**Kick-off memo: one-handed pruning shears**

We are adding one-handed pruning shears to the garden range. They are for keen gardeners and grounds staff who cut live shoots on roses, fruit trees and hedges, often for hours. Plan for 100,000 a year. This is a middle-priced tool: cost matters at every step, but buyers expect it to last for years.

What it has to do:

- Cut live stems up to 18 mm thick with one hand, cleanly, without crushing the wood that stays on the plant.
- Need no more than 250 N of squeeze for the thickest stem. That is also the hardest squeeze we expect, and it must not leave anything bent.
- Open again by itself when the hand relaxes. Closing the empty tool should take no more than 15 N at the grips.
- Span no more than 110 mm over the grips, halfway along them, with the jaws fully open.
- Never close on the palm or fingers, even when a stem gives way suddenly.
- Stay shut in a pocket until the user releases it.

Limits:

- Shut and secured, it must fit a holster space of 220 x 65 x 30 mm.
- Mass: 300 g at most.
- It will meet rain, sap and grit. Users will wipe and oil it, but not much more.
- The user must be able to take up wear, and open the tool for cleaning, with an ordinary hand tool. Any threaded fasteners are to be ISO metric, so that replacements are easy to find.
- It should be easy to spot when dropped in grass.

Materials, processes and suppliers are open. Please come back with a layout, the load cases behind it, a route for making and assembling it at this volume, and a plain statement of which targets are met and which still need testing.

## Design

Positions are in mm from the pivot: X toward the tip, Y toward the upper grip, Z toward the bolt head.

## What the hand and the stem ask for

1. **Load.** I size for 300 N, the brief's 250 N with a fifth in hand, acting 110 mm behind the pivot. That is a moment of 33 N·m. A stem 25 mm ahead of the pivot then sees 33,000 / 25 = 1,320 N, and the bolt carries 1,320 + 300 = 1,620 N.

2. **Two edges that pass each other.** A blade closing on a flat anvil is simpler and needs no side adjustment, but it squashes live wood against the flat. I use a convex blade that slides past a concave hook. The hook also helps to keep the stem from sliding forward.

3. **40 degrees of opening.** An 18 mm stem then touches both edges with its centre 40 mm from the pivot. With 30 degrees it would sit 54 mm out and lose a quarter of the leverage. The price is a wide grip: 99 mm, measured 95 mm behind the pivot.

## Light levers with hard jaws

4. **Pressed handles, separate jaws.** Levers forged in one piece would save joints. But solid steel grips of this bulk, about 15 x 11 x 75 mm, weigh 97 g each, nearly two thirds of the mass limit before any jaw. Forged aluminium is light enough, but needs machining at the pivot. I press channels from 2 mm S355 sheet and make the jaws of hard steel. By estimate the necks of the pivot cheeks reach 320 MPa at 300 N, against a yield of 355. In 1.5 mm sheet that would rise by at least a third and fail.

5. **Rims curled inward.** Bare sheet edges would cut into the hand. The curls leave a 3 mm slot along the grips and stiffen them.

6. **Long tangs.** Each jaw's tang bears on its handle's web 52 mm behind the pivot, with 33,000 / 52 = 635 N. A tang ending at the lower rivet, 29 mm back, would press with 1,140 N. One rivet keeps each tang in place.

7. **Jaw steels.** The blade is O1 at 57 HRC, to hold its edge. The hook is C45 at 50 HRC, a little softer for toughness. Both are ground to 3.4 mm. With 550 N at 60 mm, the hook's 8.5 mm deep section, 27 mm ahead of the pivot, sees about 440 MPa in plain bending. I estimate twice that once its curve and bevels count. Hardened C45 carries this, but it needs a test.

## Keeping the edges in touch

8. **An adjustable bolt.** A riveted pivot is cheaper, but its wear can't be taken up. I use an M8 bolt with a square neck keyed into the lower handle, so one 13 mm spanner sets the nylon-insert nut. The 7.95 mm shank runs in 8 mm bores. Its shear is 1,620 / 49.6 = 33 MPa.

9. **A hollow blade.** The blade's inner face is ground 0.1 mm hollow. Drawing the hub flat sets the tip 0.2 mm toward the hook, so the edges press on each other from 28 mm out to the tip.

## Opening, stopping and staying shut

10. **Spring.** A coil of 1.1 mm wire, 14 mm outside, stands between the tangs. Its rate is about 0.97 N/mm, so it presses with (42 - 13) x 0.97 = 28 N shut and 12 N open. Wire of 1.3 mm would open the jaws more firmly but raise the stress from about 800 to over 900 MPa. An arm on the hook and a tongue on the blade overlap inside the coil and keep it captive.

11. **Closing stop.** The hook's arm could land on the lower web, but with only about 19 mm of lever it would load open sheet with 1,700 N. Instead the blade's tongue lands on the upper rivet's shoulder: 33,000 / 27.85 = 1,185 N, or 101 MPa of mean shear in the rivet's hollow shank. This happens 1.5 degrees past the latched position, before the spring is solid. The hook's arm stays 2 degrees short of the web.

12. **Opening stop.** The hook's back meets the front end of the lower web.

13. **Latch.** A stainless wire loop hangs from the upper tail and passes under the lower one. The lower tail flares, so the loop comes off only after a further squeeze of about 1 degree. Two dimples hold it when it is swung back.

## Making 100,000 a year

- **Handles:** blank, press, pierce, curl, tumble, then powder coat in red so that they show in grass. The pivot seats stay bare, so no paint creeps in the clamped stack. The sheet has one thickness throughout, and the channels are 12.3 mm wide at the head. The upper handle's bore is reamed and its latch holes are countersunk.
- **Blade and hook:** blank from 3.5 mm strip, harden, then grind faces, bores and edges. Grinding last removes distortion and leaves the edge hard.
- **Rivets:** cold headed in C10C, soft enough to flare, and blackened.
- **Bolt:** cold headed in 23MnB4, thread rolled, hardened, ground on its shank and zinc plated.
- **Spring and latch:** coiled and bent on wire machines.
- **Bought:** M8 washer (ISO 7089) and thin M8 lock nut, 6.7 mm high, which keeps the pivot slim.

## Putting it together

1. Slide the blade's tang into the lower handle, pin the pivot holes in line, and set the rivet.
2. Do the same with the hook and the upper handle.
3. Slide the spring up the hook's arm and grease the ground faces.
4. Nest the two levers with the jaws open, where the spring presses least.
5. Insert the bolt, then add washer and nut. Tighten until the joint binds, and ease off until the spring opens it. Squeeze the grips to 300 N, first on hard wood and then against the closing stop, and set the nut again in the same way.
6. Hook one latch end into its ear and spring the other over.

## Against the brief

- **18 mm stems, clean cut, 250 N:** the stem fits; force and cut quality are to be tested on live wood.
- **Nothing bent at 250 N:** missed at small spots. By estimate no section yields even at 300 N, but the corner where the lower curl runs out and the upper rivet's shoulder bed in once. If a tang's end stands clear of its web, more corners do so until the gap closes. Every tool must therefore be squeezed to 300 N in the factory, once on hard wood and once against the closing stop, before its nut is finally set. That adds a step, and a test must show that 250 N then bends nothing further.
- **Opens itself, 15 N to close:** the spring asks for 28 x 25.5 / 100 = 7 N at 100 mm. The rubbing of the edges comes on top and is to be tested.
- **Span 110 mm:** met as drawn, 99 mm. The tails spread to 123 mm, which is wide for a small hand.
- **No trapped fingers:** missed if a finger lies between the grips. They stop about 8 mm apart, which spares a fold of skin but not a whole finger. Before release the grips must be slimmed and reshaped to stop 25 mm apart, the usual least gap for a finger, and the narrower space ahead of them closed off. That takes 17 mm more at their front ends and 12 mm halfway along, where they now stop 13 mm apart; with only 11 mm of span and 9 mm of holster width to spare, both must be checked again, as must the slimmer grips' strength. The model still has the present grips and leaves the space ahead of them open.
- **Stays shut:** not shown for a pocket. The loop holds the grips against the spring, but a squeeze of about 1 degree, or 1.7 mm at 100 mm, frees it against little more than the spring's 7 N. Pocket use is to be tested; if the loop works off there, its legs must pinch the ears harder.
- **220 x 65 x 30 mm:** met with the present grips, about 200 x 56 x 24 mm. In use the parked latch stands some 20 mm behind the tail.
- **300 g:** met, 255 g.
- **Rain, sap and grit:** to be tested. The blade's ground faces are bare tool steel and rely on oil.
- **Lasting for years:** not shown. The fatigue life of the cheek necks, hook and spring must be worked out before release, then proved with the wear of edges and pivot in repeated cuts.
- **Service and ISO fasteners:** met, with one 13 mm spanner and M8 threads. Nut and washer are standard, but the bolt's square neck and ground shank are special, so it must be sold as a spare. The spring can be changed, but the blade is riveted to its handle, so those two are replaced together.
- **Easy to spot:** met, red handles.
- **Cost:** not costed.

design.py (build123d, millimetres) builds the pieces and their assembly, and ends with product, the parts list, where each made piece names the folder of its shop programs. Its other words: bodies: what moves as one, the first standing still; joins: how the copies of a body hold; joints: a tree, each at 0 in the pose drawn; after: joints that move first; holds_by: the pair that keeps a setting, or hand, or load; flexible: thin and springy; stops: copies that meet at the end of a range; springs: their two ends; order: each copy with the way it comes from, and how far; show: about six seconds of the product at work; stands: false if it is held, hung or bolted down; set: formed after fitting; bends: pressed aside as the other moves; yearly: how many are made in a year; spec: the ratings, loads, sizes and flows of such a product.

FILE: design.py
"""One-handed bypass pruner with pressed steel handles, shut and latched.

The levers are drawn about the pivot: X toward the tip, Y toward the upper handle, Z toward the bolt head.
The ground faces of blade and hook meet at Z = 0. The levers cross: the lower handle carries the blade, the upper one the hook.
"""
from math import atan2, cos, radians, sin

from build123d import *


# Pivot
PIVOT_HEIGHT, CHEEK_R = 30, 12.3
STRIP, JAW, HUB_R = 3.5, 3.4, 12  # blade and hook as blanked and as ground
BORE, SHANK_D = 8, 7.95  # ground in the jaws, reamed in the far cheek; the cheeks' seats are bare of paint and greased
SQUEEZE, OPENING = 1.5, 40  # degrees from the latched position to each stop
# The blade is ground hollow from the back of its hub to its tip. The nut draws the hub down flat, which sets the tip
# toward the hook: the edges spring on each other wherever they cross ahead of SET_FROM
BLADE_SET, SET_FROM, SET_TO = 0.2, 28, 64
HOLLOW = BLADE_SET * (HUB_R + SET_FROM) / (HUB_R + SET_TO)
NUT_DRAW = BLADE_SET * HUB_R / (HUB_R + SET_TO)

# Pivot bolt, washer and lock nut
HEAD_D, HEAD_H, HEAD_EDGE_R, DISH_D, DISH_DEPTH, PIP_D = 14.5, 2.5, 1, 8, 0.5, 2.4
SQUARE, NECK_W, NECK_H, NECK_R = 8.35, 8.25, 1.7, 1  # a square neck keys the bolt to the near cheek
BOLT_LENGTH, THREAD_LENGTH, THREAD_D, PITCH, LEAD_IN = 20.5, 8.8, 8, 1.25, 0.4  # ISO M8
PITCH_D = THREAD_D - 0.65 * PITCH
WASHER_BORE, WASHER_D, WASHER_H = 8.4, 16, 1.6  # ISO 7089 M8
NUT_AF, NUT_HEX_H, NUT_H, COLLAR_D, COLLAR_R = 13, 4.8, 6.7, 12.2, 1  # ISO 10511 M8

# Return spring, seated on both tangs; it is straight here and bends along the hook's arm as the jaws open
SPRING_FOOT, SPRING_LEAN = (-26, -5.5), 4.5
SPRING_D, SPRING_WIRE, SPRING_FITTED = 14, 1.1, 13
SPRING_COILS, SPRING_FREE = 7, 42  # working coils, with one more closed and ground at each end; drawn as a plain sleeve
SEAT_BACK, SEAT_FRONT, TANG_R = 9, 7.5, 1.2
TONGUE_W = 7.6  # the blade's tongue runs through the spring and lands on the upper rivet's shoulder as the closing stop
ARM_END, ARM_RADII, ARM_CLEAR = -17.2, (22.4, 36), 2  # the hook's arm guides the spring, and stays ARM_CLEAR degrees short of the lower web
TANG_END, PAD_LENGTH = -52, 7  # the end of each tang bears on its handle's web
SPRING_PLACE = Pos(SPRING_FOOT) * Rot(Z=-SPRING_LEAN)

# Hollow rivets
LOWER_RIVET, UPPER_RIVET = (-29, -11.7), (-26.6, 13.3)
RIVET_HEAD_D, RIVET_HEAD_H, RIVET_EDGE_R, RIVET_BORE = 6.2, 0.8, 0.5, 2.5
RIVET_D = 4.6  # the shank swells and fills its holes as it is set
SHOULDER_D, SHOULDER_HOLE = 5.4, 5.6  # the shoulder presses the tang against its wall
TONGUE_H = (SPRING_PLACE.inverse() * Rot(Z=SQUEEZE) * Pos(UPPER_RIVET)).position.Y - SHOULDER_D / 2

# Blade: a wide ground face, and a steeper bevel at the edge
EDGE_CENTRE, EDGE_R, EDGE_ARC = (25, 33.3), 55, (-120, -44.3)
BLADE_BEVELS = [(0.25, 13.3), (0, 23)]  # height at the edge and angle
RUN_OUT = 5  # degrees by which a bevel runs on past the tip
SPINE = [(61, -3.2), (57, -3), (50, -3.3), (41.5, -2.7), (33, -1.4), (24, 1.3), (15.5, 5), (6.5, 10)]
BLADE_HUB = [(0, HUB_R), (-8.4, 8.4), (-11.8, 0), (-14, -4.5)]
BLADE_TANG_TOP, BLADE_TANG = (-55, -10), [(-31, -17.8), (-10, -15.3)]
CHOIL_R = 4  # a round relief under the cheek leads the tang's pull past the thin heel of the edge

# Hook: relieved along its back, so that only a land wipes the blade
HOOK_BACK = [(-14.5, 3.9), (-12.2, 0.4), (-8.5, -9.5), (-3.7, -15.4), (1, -19.3), (10, -23), (24, -25), (38.5, -23.3), (50, -19),
             (58.5, -13.7), (64.6, -8.2)]
RELIEF_CENTRE, RELIEF_R, RELIEF_ARC, RELIEF_DEPTH, RELIEF_ANGLE = (24, 75), 102, (-108, -60), 1, 8
HOOK_CENTRE, HOOK_R, HOOK_ARC = (31, 30.4), 47, (-100, -47)  # shearing edge
HOOK_LAND, HOOK_ANGLE = 1.5, 60  # the stem lies on a square land, and a bevel falls away behind it
THROAT_R, THROAT_ARC, HOOK_HUB_ARC = 13, (-208, HOOK_ARC[0]), 75  # the bevel follows the throat round and fades out at the hub
HOOK_HUMP, HOOK_TANG_FOOT = (-37, 22), (-54, 14)  # inside the channel

# Handles: channels with round backs, whose rims are curled in along the grips
SHEET, CHANNEL_PLAY, RIM_GAP, PAINT = 2, 1.5, 0.1, 0.06
CURL_R, LIP = 4, 0.3
SLOT_W, SLOT_FLARE, LOWER_SLOT, UPPER_SLOT = 3, 12, (-116, -53), (-108, -58)  # between the rims; it flares at both ends until only a lip is left
CHEEK_FACE = JAW + SHEET
CHANNEL_W, CHANNEL_R = 2 * CHEEK_FACE + CHANNEL_PLAY, 3.5
SHOULDER_LENGTH = CHANNEL_W - CHEEK_FACE
SHANK_LENGTH = 2 * CHEEK_FACE - SHEET / 2  # the bolt's shank ends inside the far cheek, which leaves the nut thread for its take-up
LOWER_BACK = [(-123, -30), (-121, -29.5), (-118.5, -28.1), (-115, -26.3), (-108, -23.5), (-99.5, -20.6), (-88, -17.7), (-76.5, -16),
              (-66.5, -15.6), (-56.5, -16.3), (-45, -18.6), (-36, -21), (-31, -21.7), (-26, -21.3), (-20, -20.5), (-12, -19.5), (14, -16)]
UPPER_BACK = [(-130.7, 7.8), (-124, 10.7), (-117, 13.1), (-108, 15), (-93.5, 16.7), (-79.5, 17.9), (-65, 19.5), (-56.5, 21),
              (-47.5, 23.2), (-42, 25.2), (-37.5, 26.2), (-33, 25.4), (-27, 23.9), (-20, 22), (-10, 19.2), (14, 12.5)]
# The top of each curl. At the head and the tail it rises past the rim, so that the curl runs out into flat walls
LOWER_CURL = [(-125.5, -18.6), (-120, -18.2), (-115.5, -16.9), (-106, -13.3), (-94.5, -10), (-83, -7.6), (-71, -6.1), (-57, -5),
              (-50, -4.2), (-44, -2.8), (-38, 0.5), (-30, 7), (-12, 18), (16, 23)]
UPPER_CURL = [(-128, -10.5), (-121, -6.3), (-117, -1), (-113.5, 3), (-109, 4.3), (-104, 4.9), (-93, 5.8), (-84, 5.9), (-73, 5.2),
              (-63, 4.8), (-54, 5.3), (-47, 4.7), (-42, 2.5), (-30, -6.5), (-12, -17.5), (16, -23)]
LOWER_RIM = [(-131, -22.2), (-124, -20.2), (-110, -13), (-90, -3.3), (-41.5, -3.3)]
UPPER_RIM = [(-116.5, 3.9), (-100, 2.5), (-65, 3.5), (-37.5, 7.8)]
LOWER_NECK, LOWER_FRONT, LOWER_CHEEK_ARC = (-15.3, -4.3), [(-9.5, -17.3), (-12, -19), (-12.3, -21)], (170, -63)
UPPER_FRONT, UPPER_CHEEK_ARC = [(6.5, 11.2), (-2.3, 16), (-3.8, 17.8)], (185, 370)
UPPER_TAIL = [(-137, 1.4), (-128.6, 0.6)]
# Sections: x, width, corner radius, offset away from the cheek's side, and 1 where the section stands square to the back
HEAD_SECTION = (CHANNEL_W, CHANNEL_R, CHANNEL_PLAY / 2, 0)
TAIL_W, GRIP_W = 13, 15
FRONT_SECTIONS = [(-50, GRIP_W, 4, 0, 0), (-36, *HEAD_SECTION), (15, *HEAD_SECTION)]
LOWER_SECTIONS = [(-124, 12.2, 5.8, 0, 0), (-112, 12.2, 4.8, 0, 0), (-72, GRIP_W, 4.8, 0, 0), *FRONT_SECTIONS]
UPPER_SECTIONS = [(-132, TAIL_W, 6.3, 0, 1), (-108, TAIL_W, 5.5, 0, 0), (-76, GRIP_W, 7, 0, 0), *FRONT_SECTIONS]
FORM_REACH, LOFT_STEPS = 24, 64  # an uncurled form reaches this far past the pivot before its rim is trimmed
NEAR_WALL_END, WEB_SLIT = -8.2, 1.5  # X at which the upper handle's near wall ends, Z at which a short wall leaves the web
WEB_END = [(-11.7, -15.5), (-9.2, -22)]  # the lower web's end lies flat on the hook's back as the opening stop

# Latch: a cranked wire loop whose ends are sprung into the ears
LATCH_AT, LATCH_HOLE, LATCH_SINK, EAR_AT, EAR_R, EAR_ARC = (-123.7, 3.2), 2.3, 4.2, (-123.4, 1.6), 4.4, (215, 350)
LATCH_WIRE, LEG, LEG_ANGLE, LOOP, LOOP_ANGLE = 2, 25, -61.5, 9.2, -109
LATCH_W, LATCH_END, LATCH_BEND_R = TAIL_W + 2 * PAINT + LATCH_WIRE, 4.3, 2.5  # the legs lie on the ears, the bends in their countersinks
LATCH_PINCH = 4  # degrees by which the loop is bent further than it sits, so that its legs pinch the ears
PARKED, DIMPLE_R, DIMPLE_H, DIMPLE_AT, DIMPLE_SPREAD = 120, 1.5, 0.6, 4.2, 23  # parked, a leg snaps in between two dimples on the far ear
LATCH_SWING = (-25.4, 259.6)  # from the lower back, with the grips squeezed, to the upper back

UP, DOWN = (Align.CENTER, Align.CENTER, Align.MIN), (Align.CENTER, Align.CENTER, Align.MAX)
POSE = Pos(Z=PIVOT_HEIGHT) * Rot(X=90)


def polar(radius, angle, centre=(0, 0)):
    return centre[0] + radius * cos(radians(angle)), centre[1] + radius * sin(radians(angle))


def by_spring(across, along):
    """A point measured from the middle of the spring's lower seat."""
    return tuple((SPRING_PLACE * Pos(across, along)).position)[:2]


def at(point):
    """A point of the levers' middle plane, in the product's frame."""
    return [point[0], 0, point[1] + PIVOT_HEIGHT]


THROAT_CENTRE = polar(HOOK_R - THROAT_R, HOOK_ARC[0], HOOK_CENTRE)
DIMPLES = [polar(DIMPLE_AT, LEG_ANGLE - PARKED + way * DIMPLE_SPREAD, LATCH_AT) for way in (1, -1)]
# One wall of each handle is cut short, to make room for the other handle's cheek
NEAR_WALL_CUT = [(-19, -15), (15, -15), (15, 20), (NEAR_WALL_END, 20), (-13.5, 7.2), (-14.6, 6.4), (-19, 6.7)]
FAR_WALL_CUT = [(-19, 15), (-19, -5.5), (-14.5, -7), *WEB_END, (15, -22), (15, 15)]


def blend(rows, x):
    """The sizes at x, eased from one row to the next."""
    a, b = next((a, b) for a, b in zip(rows, rows[1:]) if x <= b[0])
    t = (x - a[0]) / (b[0] - a[0])
    return [u + (v - u) * t * t * (3 - 2 * t) for u, v in zip(a[1:], b[1:])]


def crossing(curve, start, way):
    """Where a line meets the curve, and the curve's direction there."""
    spot = curve.find_intersection_points(Axis(start, way))[0]
    return spot, curve.tangent_at(spot)


def handle_form(back, sections, side, wall=0, curl=None):
    """A handle's solid form with its domed tail, or with wall its hollow. side: 1 opens upward, -1 downward."""
    crest, slices = Spline(back), []
    top = Spline(curl or [(x, side * FORM_REACH) for x in (-150, 20)])
    with BuildPart() as form:
        for k in range(LOFT_STEPS + 1):
            spot, way = crest @ (k / LOFT_STEPS), crest % (k / LOFT_STEPS)
            width, radius, offset, square = blend(sections, spot.X)
            lean = square * atan2(way.Y, way.X)
            plane = Plane(spot - (0, 0, side * offset), x_dir=(0, 0, -side), z_dir=(cos(lean), sin(lean), 0))
            end, end_way = crossing(top, spot, plane.y_dir)
            low, high = wall / way.dot(plane.z_dir), (end - spot).length - wall / end_way.dot(plane.z_dir)
            with BuildSketch(plane) as profile, Locations((0, (low + high) / 2)):
                corners = Rectangle(width - 2 * wall, high - low).vertices().sort_by(Axis.Y)
                fillet(corners[:2], radius - wall)
                fillet(profile.vertices().sort_by(Axis.Y)[-2:], CURL_R - wall)
            slices.append((plane, profile.sketch))
        loft()
        plane, tail = slices[0]
        half = split(tail, Plane(plane.origin, z_dir=plane.x_dir), mode=Mode.PRIVATE)
        revolve(half.faces(), Axis(plane.origin, plane.y_dir), 180)
    return form.part


def channel(back, sections, side, outline, curl, slot):
    """A handle before it is pierced; without curl, its rims stand straight."""
    with BuildPart() as shell:
        add(handle_form(back, sections, side, 0, curl))
        extrude(outline, CHANNEL_W, both=True, mode=Mode.INTERSECT)
        add(handle_form(back, sections, side, SHEET, curl), mode=Mode.SUBTRACT)
        if curl:
            rear, front = slot
            plan = [(-140, GRIP_W), (rear - SLOT_FLARE, GRIP_W / 2), (rear, SLOT_W / 2), (front, SLOT_W / 2), (front + SLOT_FLARE, GRIP_W / 2), (-30, GRIP_W)]
            with BuildPart(mode=Mode.SUBTRACT):
                with BuildSketch(Plane.XZ):
                    Polygon(*plan[::-1], *((x, -z) for x, z in plan), align=None)
                extrude(amount=2 * FORM_REACH, both=True)
                add(handle_form(back, sections, side, SHEET + LIP), mode=Mode.INTERSECT)
    return shell.part


def lower_outline():
    start, end = LOWER_CHEEK_ARC
    with BuildSketch() as outline:
        with BuildLine():
            rim = Polyline(LOWER_RIM)
            seat = Line(by_spring(-SPRING_D / 2, -RIM_GAP), by_spring(SPRING_D / 2 - SPRING_WIRE / 2, -RIM_GAP))
            cheek = CenterArc((0, 0), CHEEK_R, start, end - start)
            TangentArc(seat @ 0, rim @ 1, tangent=-(seat % 0))
            Spline(seat @ 1, LOWER_NECK, cheek @ 0, tangents=[seat % 1, cheek % 0])
            Polyline(cheek @ 1, *LOWER_FRONT, (LOWER_FRONT[-1][0], -35), (LOWER_RIM[0][0], -35), rim @ 0)
        make_face()
    return outline.sketch


def make_lower_handle(curl=LOWER_CURL):
    with BuildPart() as handle:
        add(channel(LOWER_BACK, LOWER_SECTIONS, 1, lower_outline(), curl, LOWER_SLOT))
        with BuildSketch(Plane.XY.offset(WEB_SLIT)):
            Polygon(*FAR_WALL_CUT, align=None)
            with Locations(LOWER_RIVET):
                Circle(SHOULDER_HOLE / 2)
        extrude(amount=CHANNEL_W, dir=(0, 0, -1), mode=Mode.SUBTRACT)
        with BuildSketch():
            RectangleRounded(SQUARE, SQUARE, NECK_R)
            with Locations(LOWER_RIVET):
                Circle(RIVET_D / 2)
        extrude(amount=CHANNEL_W, mode=Mode.SUBTRACT)
    return handle.part


def upper_outline():
    start, end = UPPER_CHEEK_ARC
    with BuildSketch() as outline:
        with BuildLine():
            ear = CenterArc(EAR_AT, EAR_R, EAR_ARC[0], EAR_ARC[1] - EAR_ARC[0])
            rim = Spline(UPPER_RIM)
            TangentArc(ear @ 0, UPPER_TAIL[-1], tangent=-(ear % 0))
            TangentArc(ear @ 1, rim @ 0, tangent=ear % 1)
            seat = Polyline(rim @ 1, *(by_spring(x, SPRING_FITTED + RIM_GAP) for x in (-SPRING_D / 2, SPRING_D / 2 - SPRING_WIRE / 2)))
            cheek = CenterArc((0, 0), CHEEK_R, start, end - start)
            TangentArc(seat @ 1, cheek @ 0, tangent=seat % 1)
            TangentArc(cheek @ 1, UPPER_FRONT[0], tangent=cheek % 1)
            Polyline(*UPPER_FRONT, (UPPER_FRONT[-1][0], 30), (UPPER_TAIL[0][0], 30), *UPPER_TAIL)
        make_face()
    return outline.sketch


def make_upper_handle(curl=UPPER_CURL, dimples=DIMPLES):
    with BuildPart() as handle:
        add(channel(UPPER_BACK, UPPER_SECTIONS, -1, upper_outline(), curl, UPPER_SLOT))
        with BuildSketch(Plane.XY.offset(WEB_SLIT)):
            Polygon(*NEAR_WALL_CUT, align=None)
            with Locations(UPPER_RIVET):
                Circle(SHOULDER_HOLE / 2)
        extrude(amount=CHANNEL_W, dir=(0, 0, 1), mode=Mode.SUBTRACT)
        Hole(BORE / 2)
        with Locations(UPPER_RIVET):
            Hole(RIVET_D / 2)
        with Locations(*(Pos(LATCH_AT) * Rot(X=turn) * Pos(Z=TAIL_W / 2) for turn in (0, 180))):
            CounterSinkHole(LATCH_HOLE / 2, LATCH_SINK / 2, TAIL_W / 2, 90)
        for spot in dimples:
            with Locations((*spot, DIMPLE_R - DIMPLE_H - TAIL_W / 2)):
                Sphere(DIMPLE_R)
                with Locations((0, 0, SHEET)):
                    Sphere(DIMPLE_R, mode=Mode.SUBTRACT)
    return handle.part


def web_pad(back, side, x, turn=0):
    """The rear and front end of a pad that lies on the paint inside a handle's web at x, once its lever has shut by turn."""
    spot, way = crossing(Spline(back), (x, 0), (0, 1))
    middle = spot + way.rotate(Axis.Z, side * 90) * (SHEET + PAINT)
    return [(middle + way * end * PAD_LENGTH / 2).rotate(Axis.Z, -turn) for end in (-1, 1)]


def bevel(centre, radius, arc, z, angle, inward=1, run_out=RUN_OUT):
    """What is ground off along an arc. It rises from z at the angle, toward the centre or (inward = -1) away from it."""
    run, rise = polar(15, angle)
    outside = radius + inward * run / 10
    with BuildPart() as ring:
        with BuildSketch(Plane(centre, x_dir=polar(1, arc[0]), z_dir=polar(1, arc[0] - 90))):
            Polygon((outside, z - rise / 10), (radius - inward * run, z + rise), (outside, z + rise), align=None)
        revolve(axis=Axis(centre, (0, 0, 1)), revolution_arc=arc[1] - arc[0] + run_out)
    return ring.part


def blade_outline():
    half, pad = TONGUE_W / 2, web_pad(LOWER_BACK, 1, TANG_END)
    seat = [by_spring(*corner) for corner in ((SEAT_FRONT, 0), (half, 0), (half, TONGUE_H), (-half, TONGUE_H), (-half, 0), (-SEAT_BACK, 0))]
    with BuildSketch() as outline:
        with BuildLine():
            edge = CenterArc(EDGE_CENTRE, EDGE_R, EDGE_ARC[0], EDGE_ARC[1] - EDGE_ARC[0])
            Spline(edge @ 1, *SPINE, *BLADE_HUB, seat[0])
            FilletPolyline(*seat, BLADE_TANG_TOP, *pad, *BLADE_TANG, radius=TANG_R)
            RadiusArc(BLADE_TANG[-1], edge @ 0, CHOIL_R)
        make_face()
        fillet(outline.vertices().sort_by_distance(BLADE_TANG[-1])[0], TANG_R)
    return outline.sketch


def make_blade():
    with BuildPart() as blade:
        extrude(blade_outline(), JAW, dir=(0, 0, 1))
        for z, angle in BLADE_BEVELS:
            add(bevel(EDGE_CENTRE, EDGE_R, EDGE_ARC, z, angle), mode=Mode.SUBTRACT)
        with BuildSketch(Plane.XZ):
            Polygon((-HUB_R, 0), (SET_FROM, -HOLLOW), (SET_TO, 0), (SET_FROM, HOLLOW), align=None)
        extrude(amount=EDGE_R, both=True, mode=Mode.SUBTRACT)
        Hole(BORE / 2)
        with Locations(LOWER_RIVET):
            Hole(RIVET_D / 2)
    return blade.part


def hook_outline():
    seat = [by_spring(x, SPRING_FITTED) for x in (-SEAT_BACK, -TONGUE_W / 2, TONGUE_W / 2, SEAT_FRONT)]
    pad, end = web_pad(UPPER_BACK, -1, TANG_END), web_pad(LOWER_BACK, 1, ARM_END, SQUEEZE + ARM_CLEAR)
    with BuildSketch() as outline:
        with BuildLine():
            back = Spline(seat[3], *HOOK_BACK)
            edge = CenterArc(HOOK_CENTRE, HOOK_R, HOOK_ARC[0], HOOK_ARC[1] - HOOK_ARC[0])
            throat = CenterArc(THROAT_CENTRE, THROAT_R, -180, THROAT_ARC[1] + 180)
            hub = CenterArc((0, 0), HUB_R, 0, HOOK_HUB_ARC)
            TangentArc(back @ 1, edge @ 1, tangent=back % 1)
            Line(throat @ 0, hub @ 0)
            FilletPolyline(hub @ 1, HOOK_HUMP, *pad[::-1], HOOK_TANG_FOOT, *seat[:2], radius=TANG_R)
            RadiusArc(end[0], seat[1], ARM_RADII[1])
            Line(end)
            RadiusArc(end[1], seat[2], ARM_RADII[0])
            Line(seat[2:])
        make_face()
        fillet([outline.vertices().sort_by_distance(corner)[0] for corner in (*seat[1:3], *end)], TANG_R)
    return outline.sketch


def make_hook():
    with BuildPart() as hook:
        extrude(hook_outline(), JAW, dir=(0, 0, -1))
        add(bevel(HOOK_CENTRE, HOOK_R, HOOK_ARC, -HOOK_LAND, -HOOK_ANGLE, -1), mode=Mode.SUBTRACT)
        add(bevel(THROAT_CENTRE, THROAT_R, THROAT_ARC, -HOOK_LAND, -HOOK_ANGLE, -1, 0), mode=Mode.SUBTRACT)
        add(bevel(RELIEF_CENTRE, RELIEF_R, RELIEF_ARC, -RELIEF_DEPTH, RELIEF_ANGLE), mode=Mode.SUBTRACT)
        Hole(BORE / 2)
        with Locations(UPPER_RIVET):
            Hole(RIVET_D / 2)
    return hook.part


def make_rivet():
    with BuildPart() as rivet:
        Cylinder(RIVET_HEAD_D / 2, RIVET_HEAD_H, align=UP)
        Cylinder(SHOULDER_D / 2, SHOULDER_LENGTH, align=DOWN)
        Cylinder(RIVET_D / 2, CHANNEL_W, align=DOWN)
        with Locations((0, 0, -CHANNEL_W)):
            Cylinder(RIVET_HEAD_D / 2, RIVET_HEAD_H, align=DOWN)
        Hole(RIVET_BORE / 2)
        rims = rivet.edges().filter_by(GeomType.CIRCLE).group_by(Axis.Z)
        fillet(rims[0] + rims[-1], RIVET_EDGE_R)
    return rivet.part


def make_pivot_bolt():
    with BuildPart() as bolt:
        Cylinder(HEAD_D / 2, HEAD_H, align=UP)
        fillet(bolt.edges().sort_by(Axis.Z)[-1], HEAD_EDGE_R)
        with Locations((0, 0, HEAD_H)):
            Cone(DISH_D / 2 - DISH_DEPTH, DISH_D / 2, DISH_DEPTH, align=DOWN, mode=Mode.SUBTRACT)
            Cone(PIP_D / 2, PIP_D / 2 - DISH_DEPTH, DISH_DEPTH, align=DOWN)
        with BuildSketch():
            RectangleRounded(NECK_W, NECK_W, NECK_R)
        extrude(amount=-NECK_H)
        Cylinder(SHANK_D / 2, SHANK_LENGTH + LEAD_IN, align=DOWN)
        chamfer(bolt.edges().sort_by(Axis.Z)[0], LEAD_IN)
        Cylinder(PITCH_D / 2, BOLT_LENGTH, align=DOWN)
        with Locations((0, 0, -BOLT_LENGTH)):
            Cylinder(THREAD_D / 2, THREAD_LENGTH, align=UP)
        chamfer(bolt.edges().sort_by(Axis.Z)[0], 2 * LEAD_IN)
    return bolt.part

def make_washer():
    with BuildPart() as washer:
        Cylinder(WASHER_D / 2, WASHER_H, align=UP)
        Hole(WASHER_BORE / 2)
    return washer.part


def make_lock_nut():
    with BuildPart() as nut:
        with BuildSketch():
            RegularPolygon(NUT_AF / 2, 6, major_radius=False)
        extrude(amount=NUT_HEX_H)
        Cylinder(COLLAR_D / 2, NUT_H, align=UP)
        fillet(nut.edges().sort_by(Axis.Z)[-1], COLLAR_R)
        Hole(THREAD_D / 2)
    return nut.part

def make_spring():
    with BuildPart() as spring:
        Cylinder(SPRING_D / 2, SPRING_FITTED, align=UP)
        Hole(SPRING_D / 2 - SPRING_WIRE)
    return spring.part


def make_latch():
    knee, half = polar(LEG, LEG_ANGLE), LATCH_W / 2
    foot, crown = polar(LOOP - half, LOOP_ANGLE, knee), polar(LOOP, LOOP_ANGLE, knee)
    with BuildPart() as latch:
        with BuildLine() as path:
            for s in (1, -1):
                FilletPolyline((0, 0, s * (half - LATCH_END)), (0, 0, s * half), (*knee, s * half), (*foot, s * half), radius=LATCH_BEND_R)
            ThreePointArc((*foot, half), (*crown, 0), (*foot, -half))
        with BuildSketch(Plane.XY.offset(half - LATCH_END)):
            Circle(LATCH_WIRE / 2)
        sweep(path=path.wire())
    return latch.part


if __name__ == "__main__":
    rivet = make_rivet()
    far_side = POSE * Pos(Z=-CHEEK_FACE) * Rot(X=180)
    assembly = Compound(children=[
        POSE * make_lower_handle(),  # Lower handle-1
        POSE * make_upper_handle(),  # Upper handle-1
        POSE * make_blade(),  # Blade-1
        POSE * make_hook(),  # Hook-1
        POSE * Pos(*LOWER_RIVET, CHEEK_FACE - CHANNEL_W) * Rot(X=180) * rivet,  # Rivet-1
        POSE * Pos(*UPPER_RIVET, CHANNEL_W - CHEEK_FACE) * rivet,  # Rivet-2
        POSE * Pos(Z=CHEEK_FACE) * make_pivot_bolt(),  # Pivot bolt-1
        far_side * make_washer(),  # Washer-1
        far_side * Pos(Z=WASHER_H - NUT_DRAW) * make_lock_nut(),  # Lock nut-1
        POSE * SPRING_PLACE * Rot(X=-90) * make_spring(),  # Spring-1
        POSE * Pos(LATCH_AT) * make_latch(),  # Latch-1
    ])

NEAR, FAR = [0, -1, 0], [0, 1, 0]
HANDLE = {"material": "structural steel S355", "finish": "#c03a36 paint"}  # cold-forming strip S355MC, powder coated
product = {
    "name": "Bypass pruner",
    "yearly": 100000,
    "pieces": {
        "Lower handle": {"folder": "lower_handle", **HANDLE},
        "Upper handle": {"folder": "upper_handle", **HANDLE},
        "Blade": {"folder": "blade", "material": "tool steel O1", "finish": "steel"},
        "Hook": {"folder": "hook", "material": "steel C45", "finish": "blackened steel"},
        "Rivet": {"folder": "rivet", "material": "cold-heading steel C10C", "finish": "blackened steel", "set": True},
        "Pivot bolt": {"folder": "pivot_bolt", "material": "bolt steel 23MnB4", "finish": "zinc steel",
                       "threads": [{"male": True, "d": THREAD_D, "pitch": PITCH, "from": [0, 0, THREAD_LENGTH - BOLT_LENGTH], "to": [0, 0, -BOLT_LENGTH]}]},
        "Washer": {"bought": "ISO7089 M8"},
        "Lock nut": {"bought": "thin nylon-insert lock nut M8, 6.7 high", "finish": "zinc steel", "material": "steel", "grams": 4,
                     "threads": [{"male": False, "d": THREAD_D, "pitch": PITCH, "from": [0, 0, 0], "to": [0, 0, NUT_H]}]},
        "Spring": {"folder": "spring", "material": "spring steel", "finish": "blackened steel"},  # dark phosphate
        "Latch": {"folder": "latch", "material": "stainless spring steel 301", "finish": "stainless steel", "flexible": True},
    },
    "bodies": {"blade lever": ["Lower handle-1", "Blade-1", "Rivet-1", "Pivot bolt-1", "Washer-1", "Lock nut-1"],
               "hook lever": ["Upper handle-1", "Hook-1", "Rivet-2"],
               "latch": ["Latch-1"]},
    "joins": [["Rivet-1", "Lower handle-1", "stake"], ["Rivet-1", "Blade-1", "stake"],
              ["Rivet-2", "Upper handle-1", "stake"], ["Rivet-2", "Hook-1", "stake"]],
    "joints": [
        {"name": "jaws", "type": "hinge", "on": "blade lever", "moves": "hook lever", "at": at((0, 0)), "axis": FAR,
         "range": [-SQUEEZE, OPENING], "after": {"latch": PARKED}, "holds_by": ["Latch-1", "Lower handle-1"]},
        {"name": "latch", "type": "hinge", "on": "hook lever", "moves": "latch", "at": at(LATCH_AT), "axis": FAR,
         "range": LATCH_SWING, "after": {"jaws": -SQUEEZE}, "holds_by": ["Latch-1", "Upper handle-1"]},
    ],
    "stops": [{"joint": "jaws", "at": -SQUEEZE, "between": ["Blade-1", "Rivet-2"]},
              {"joint": "jaws", "at": OPENING, "between": ["Hook-1", "Lower handle-1"]},
              {"joint": "latch", "at": LATCH_SWING[0], "between": ["Latch-1", "Lower handle-1"]},
              {"joint": "latch", "at": LATCH_SWING[1], "between": ["Latch-1", "Upper handle-1"]}],
    "bends": [["Latch-1", "Upper handle-1"]],
    "springs": [{"copy": "Spring-1", "from": ["blade lever", at(SPRING_FOOT)], "to": ["hook lever", at(by_spring(0, SPRING_FITTED))]}],
    "order": [
        {"put": ["Lower handle-1"]},
        {"put": ["Blade-1"], "from": [1, 0, 0.25], "travel": 80},
        {"put": ["Rivet-1"], "from": FAR, "travel": 20},  # a pin lines up the pivot holes while each rivet is set
        {"group": "hook lever", "steps": [{"put": ["Upper handle-1"]},
                                          {"put": ["Hook-1"], "from": [1, 0, -0.3], "travel": 80},
                                          {"put": ["Rivet-2"], "from": NEAR, "travel": 20},
                                          {"put": ["Spring-1"], "from": [0, 0, -1], "travel": 35}]},  # slid up the curved arm
        {"put": ["@hook lever"], "from": [0, 0, 1], "travel": 70},  # nested with the jaws open, where the spring presses least
        {"put": ["Pivot bolt-1"], "from": NEAR, "travel": 30},
        {"put": ["Washer-1"], "from": FAR, "travel": 20},
        {"put": ["Lock nut-1"], "from": FAR, "travel": 20},
        {"put": ["Latch-1"], "from": [-1, 0, -0.5], "travel": 30},  # one end is hooked in, then the other is sprung over its ear
    ],
    "show": [{"move": {"jaws": -SQUEEZE}, "seconds": 0.3}, {"move": {"latch": PARKED}, "seconds": 0.8},
             {"move": {"jaws": OPENING}, "seconds": 1}, {"move": {"jaws": 0}, "seconds": 1},
             {"move": {"jaws": OPENING}, "seconds": 1}, {"move": {"jaws": -SQUEEZE}, "seconds": 1},
             {"move": {"latch": 0}, "seconds": 0.8}, {"move": {"jaws": 0}, "seconds": 0.3}],
    "stands": False,
    "spec": {"size": [200, None, None], "grams": 255, "loads": [{"joint": "jaws", "newtons": 300}]},
}
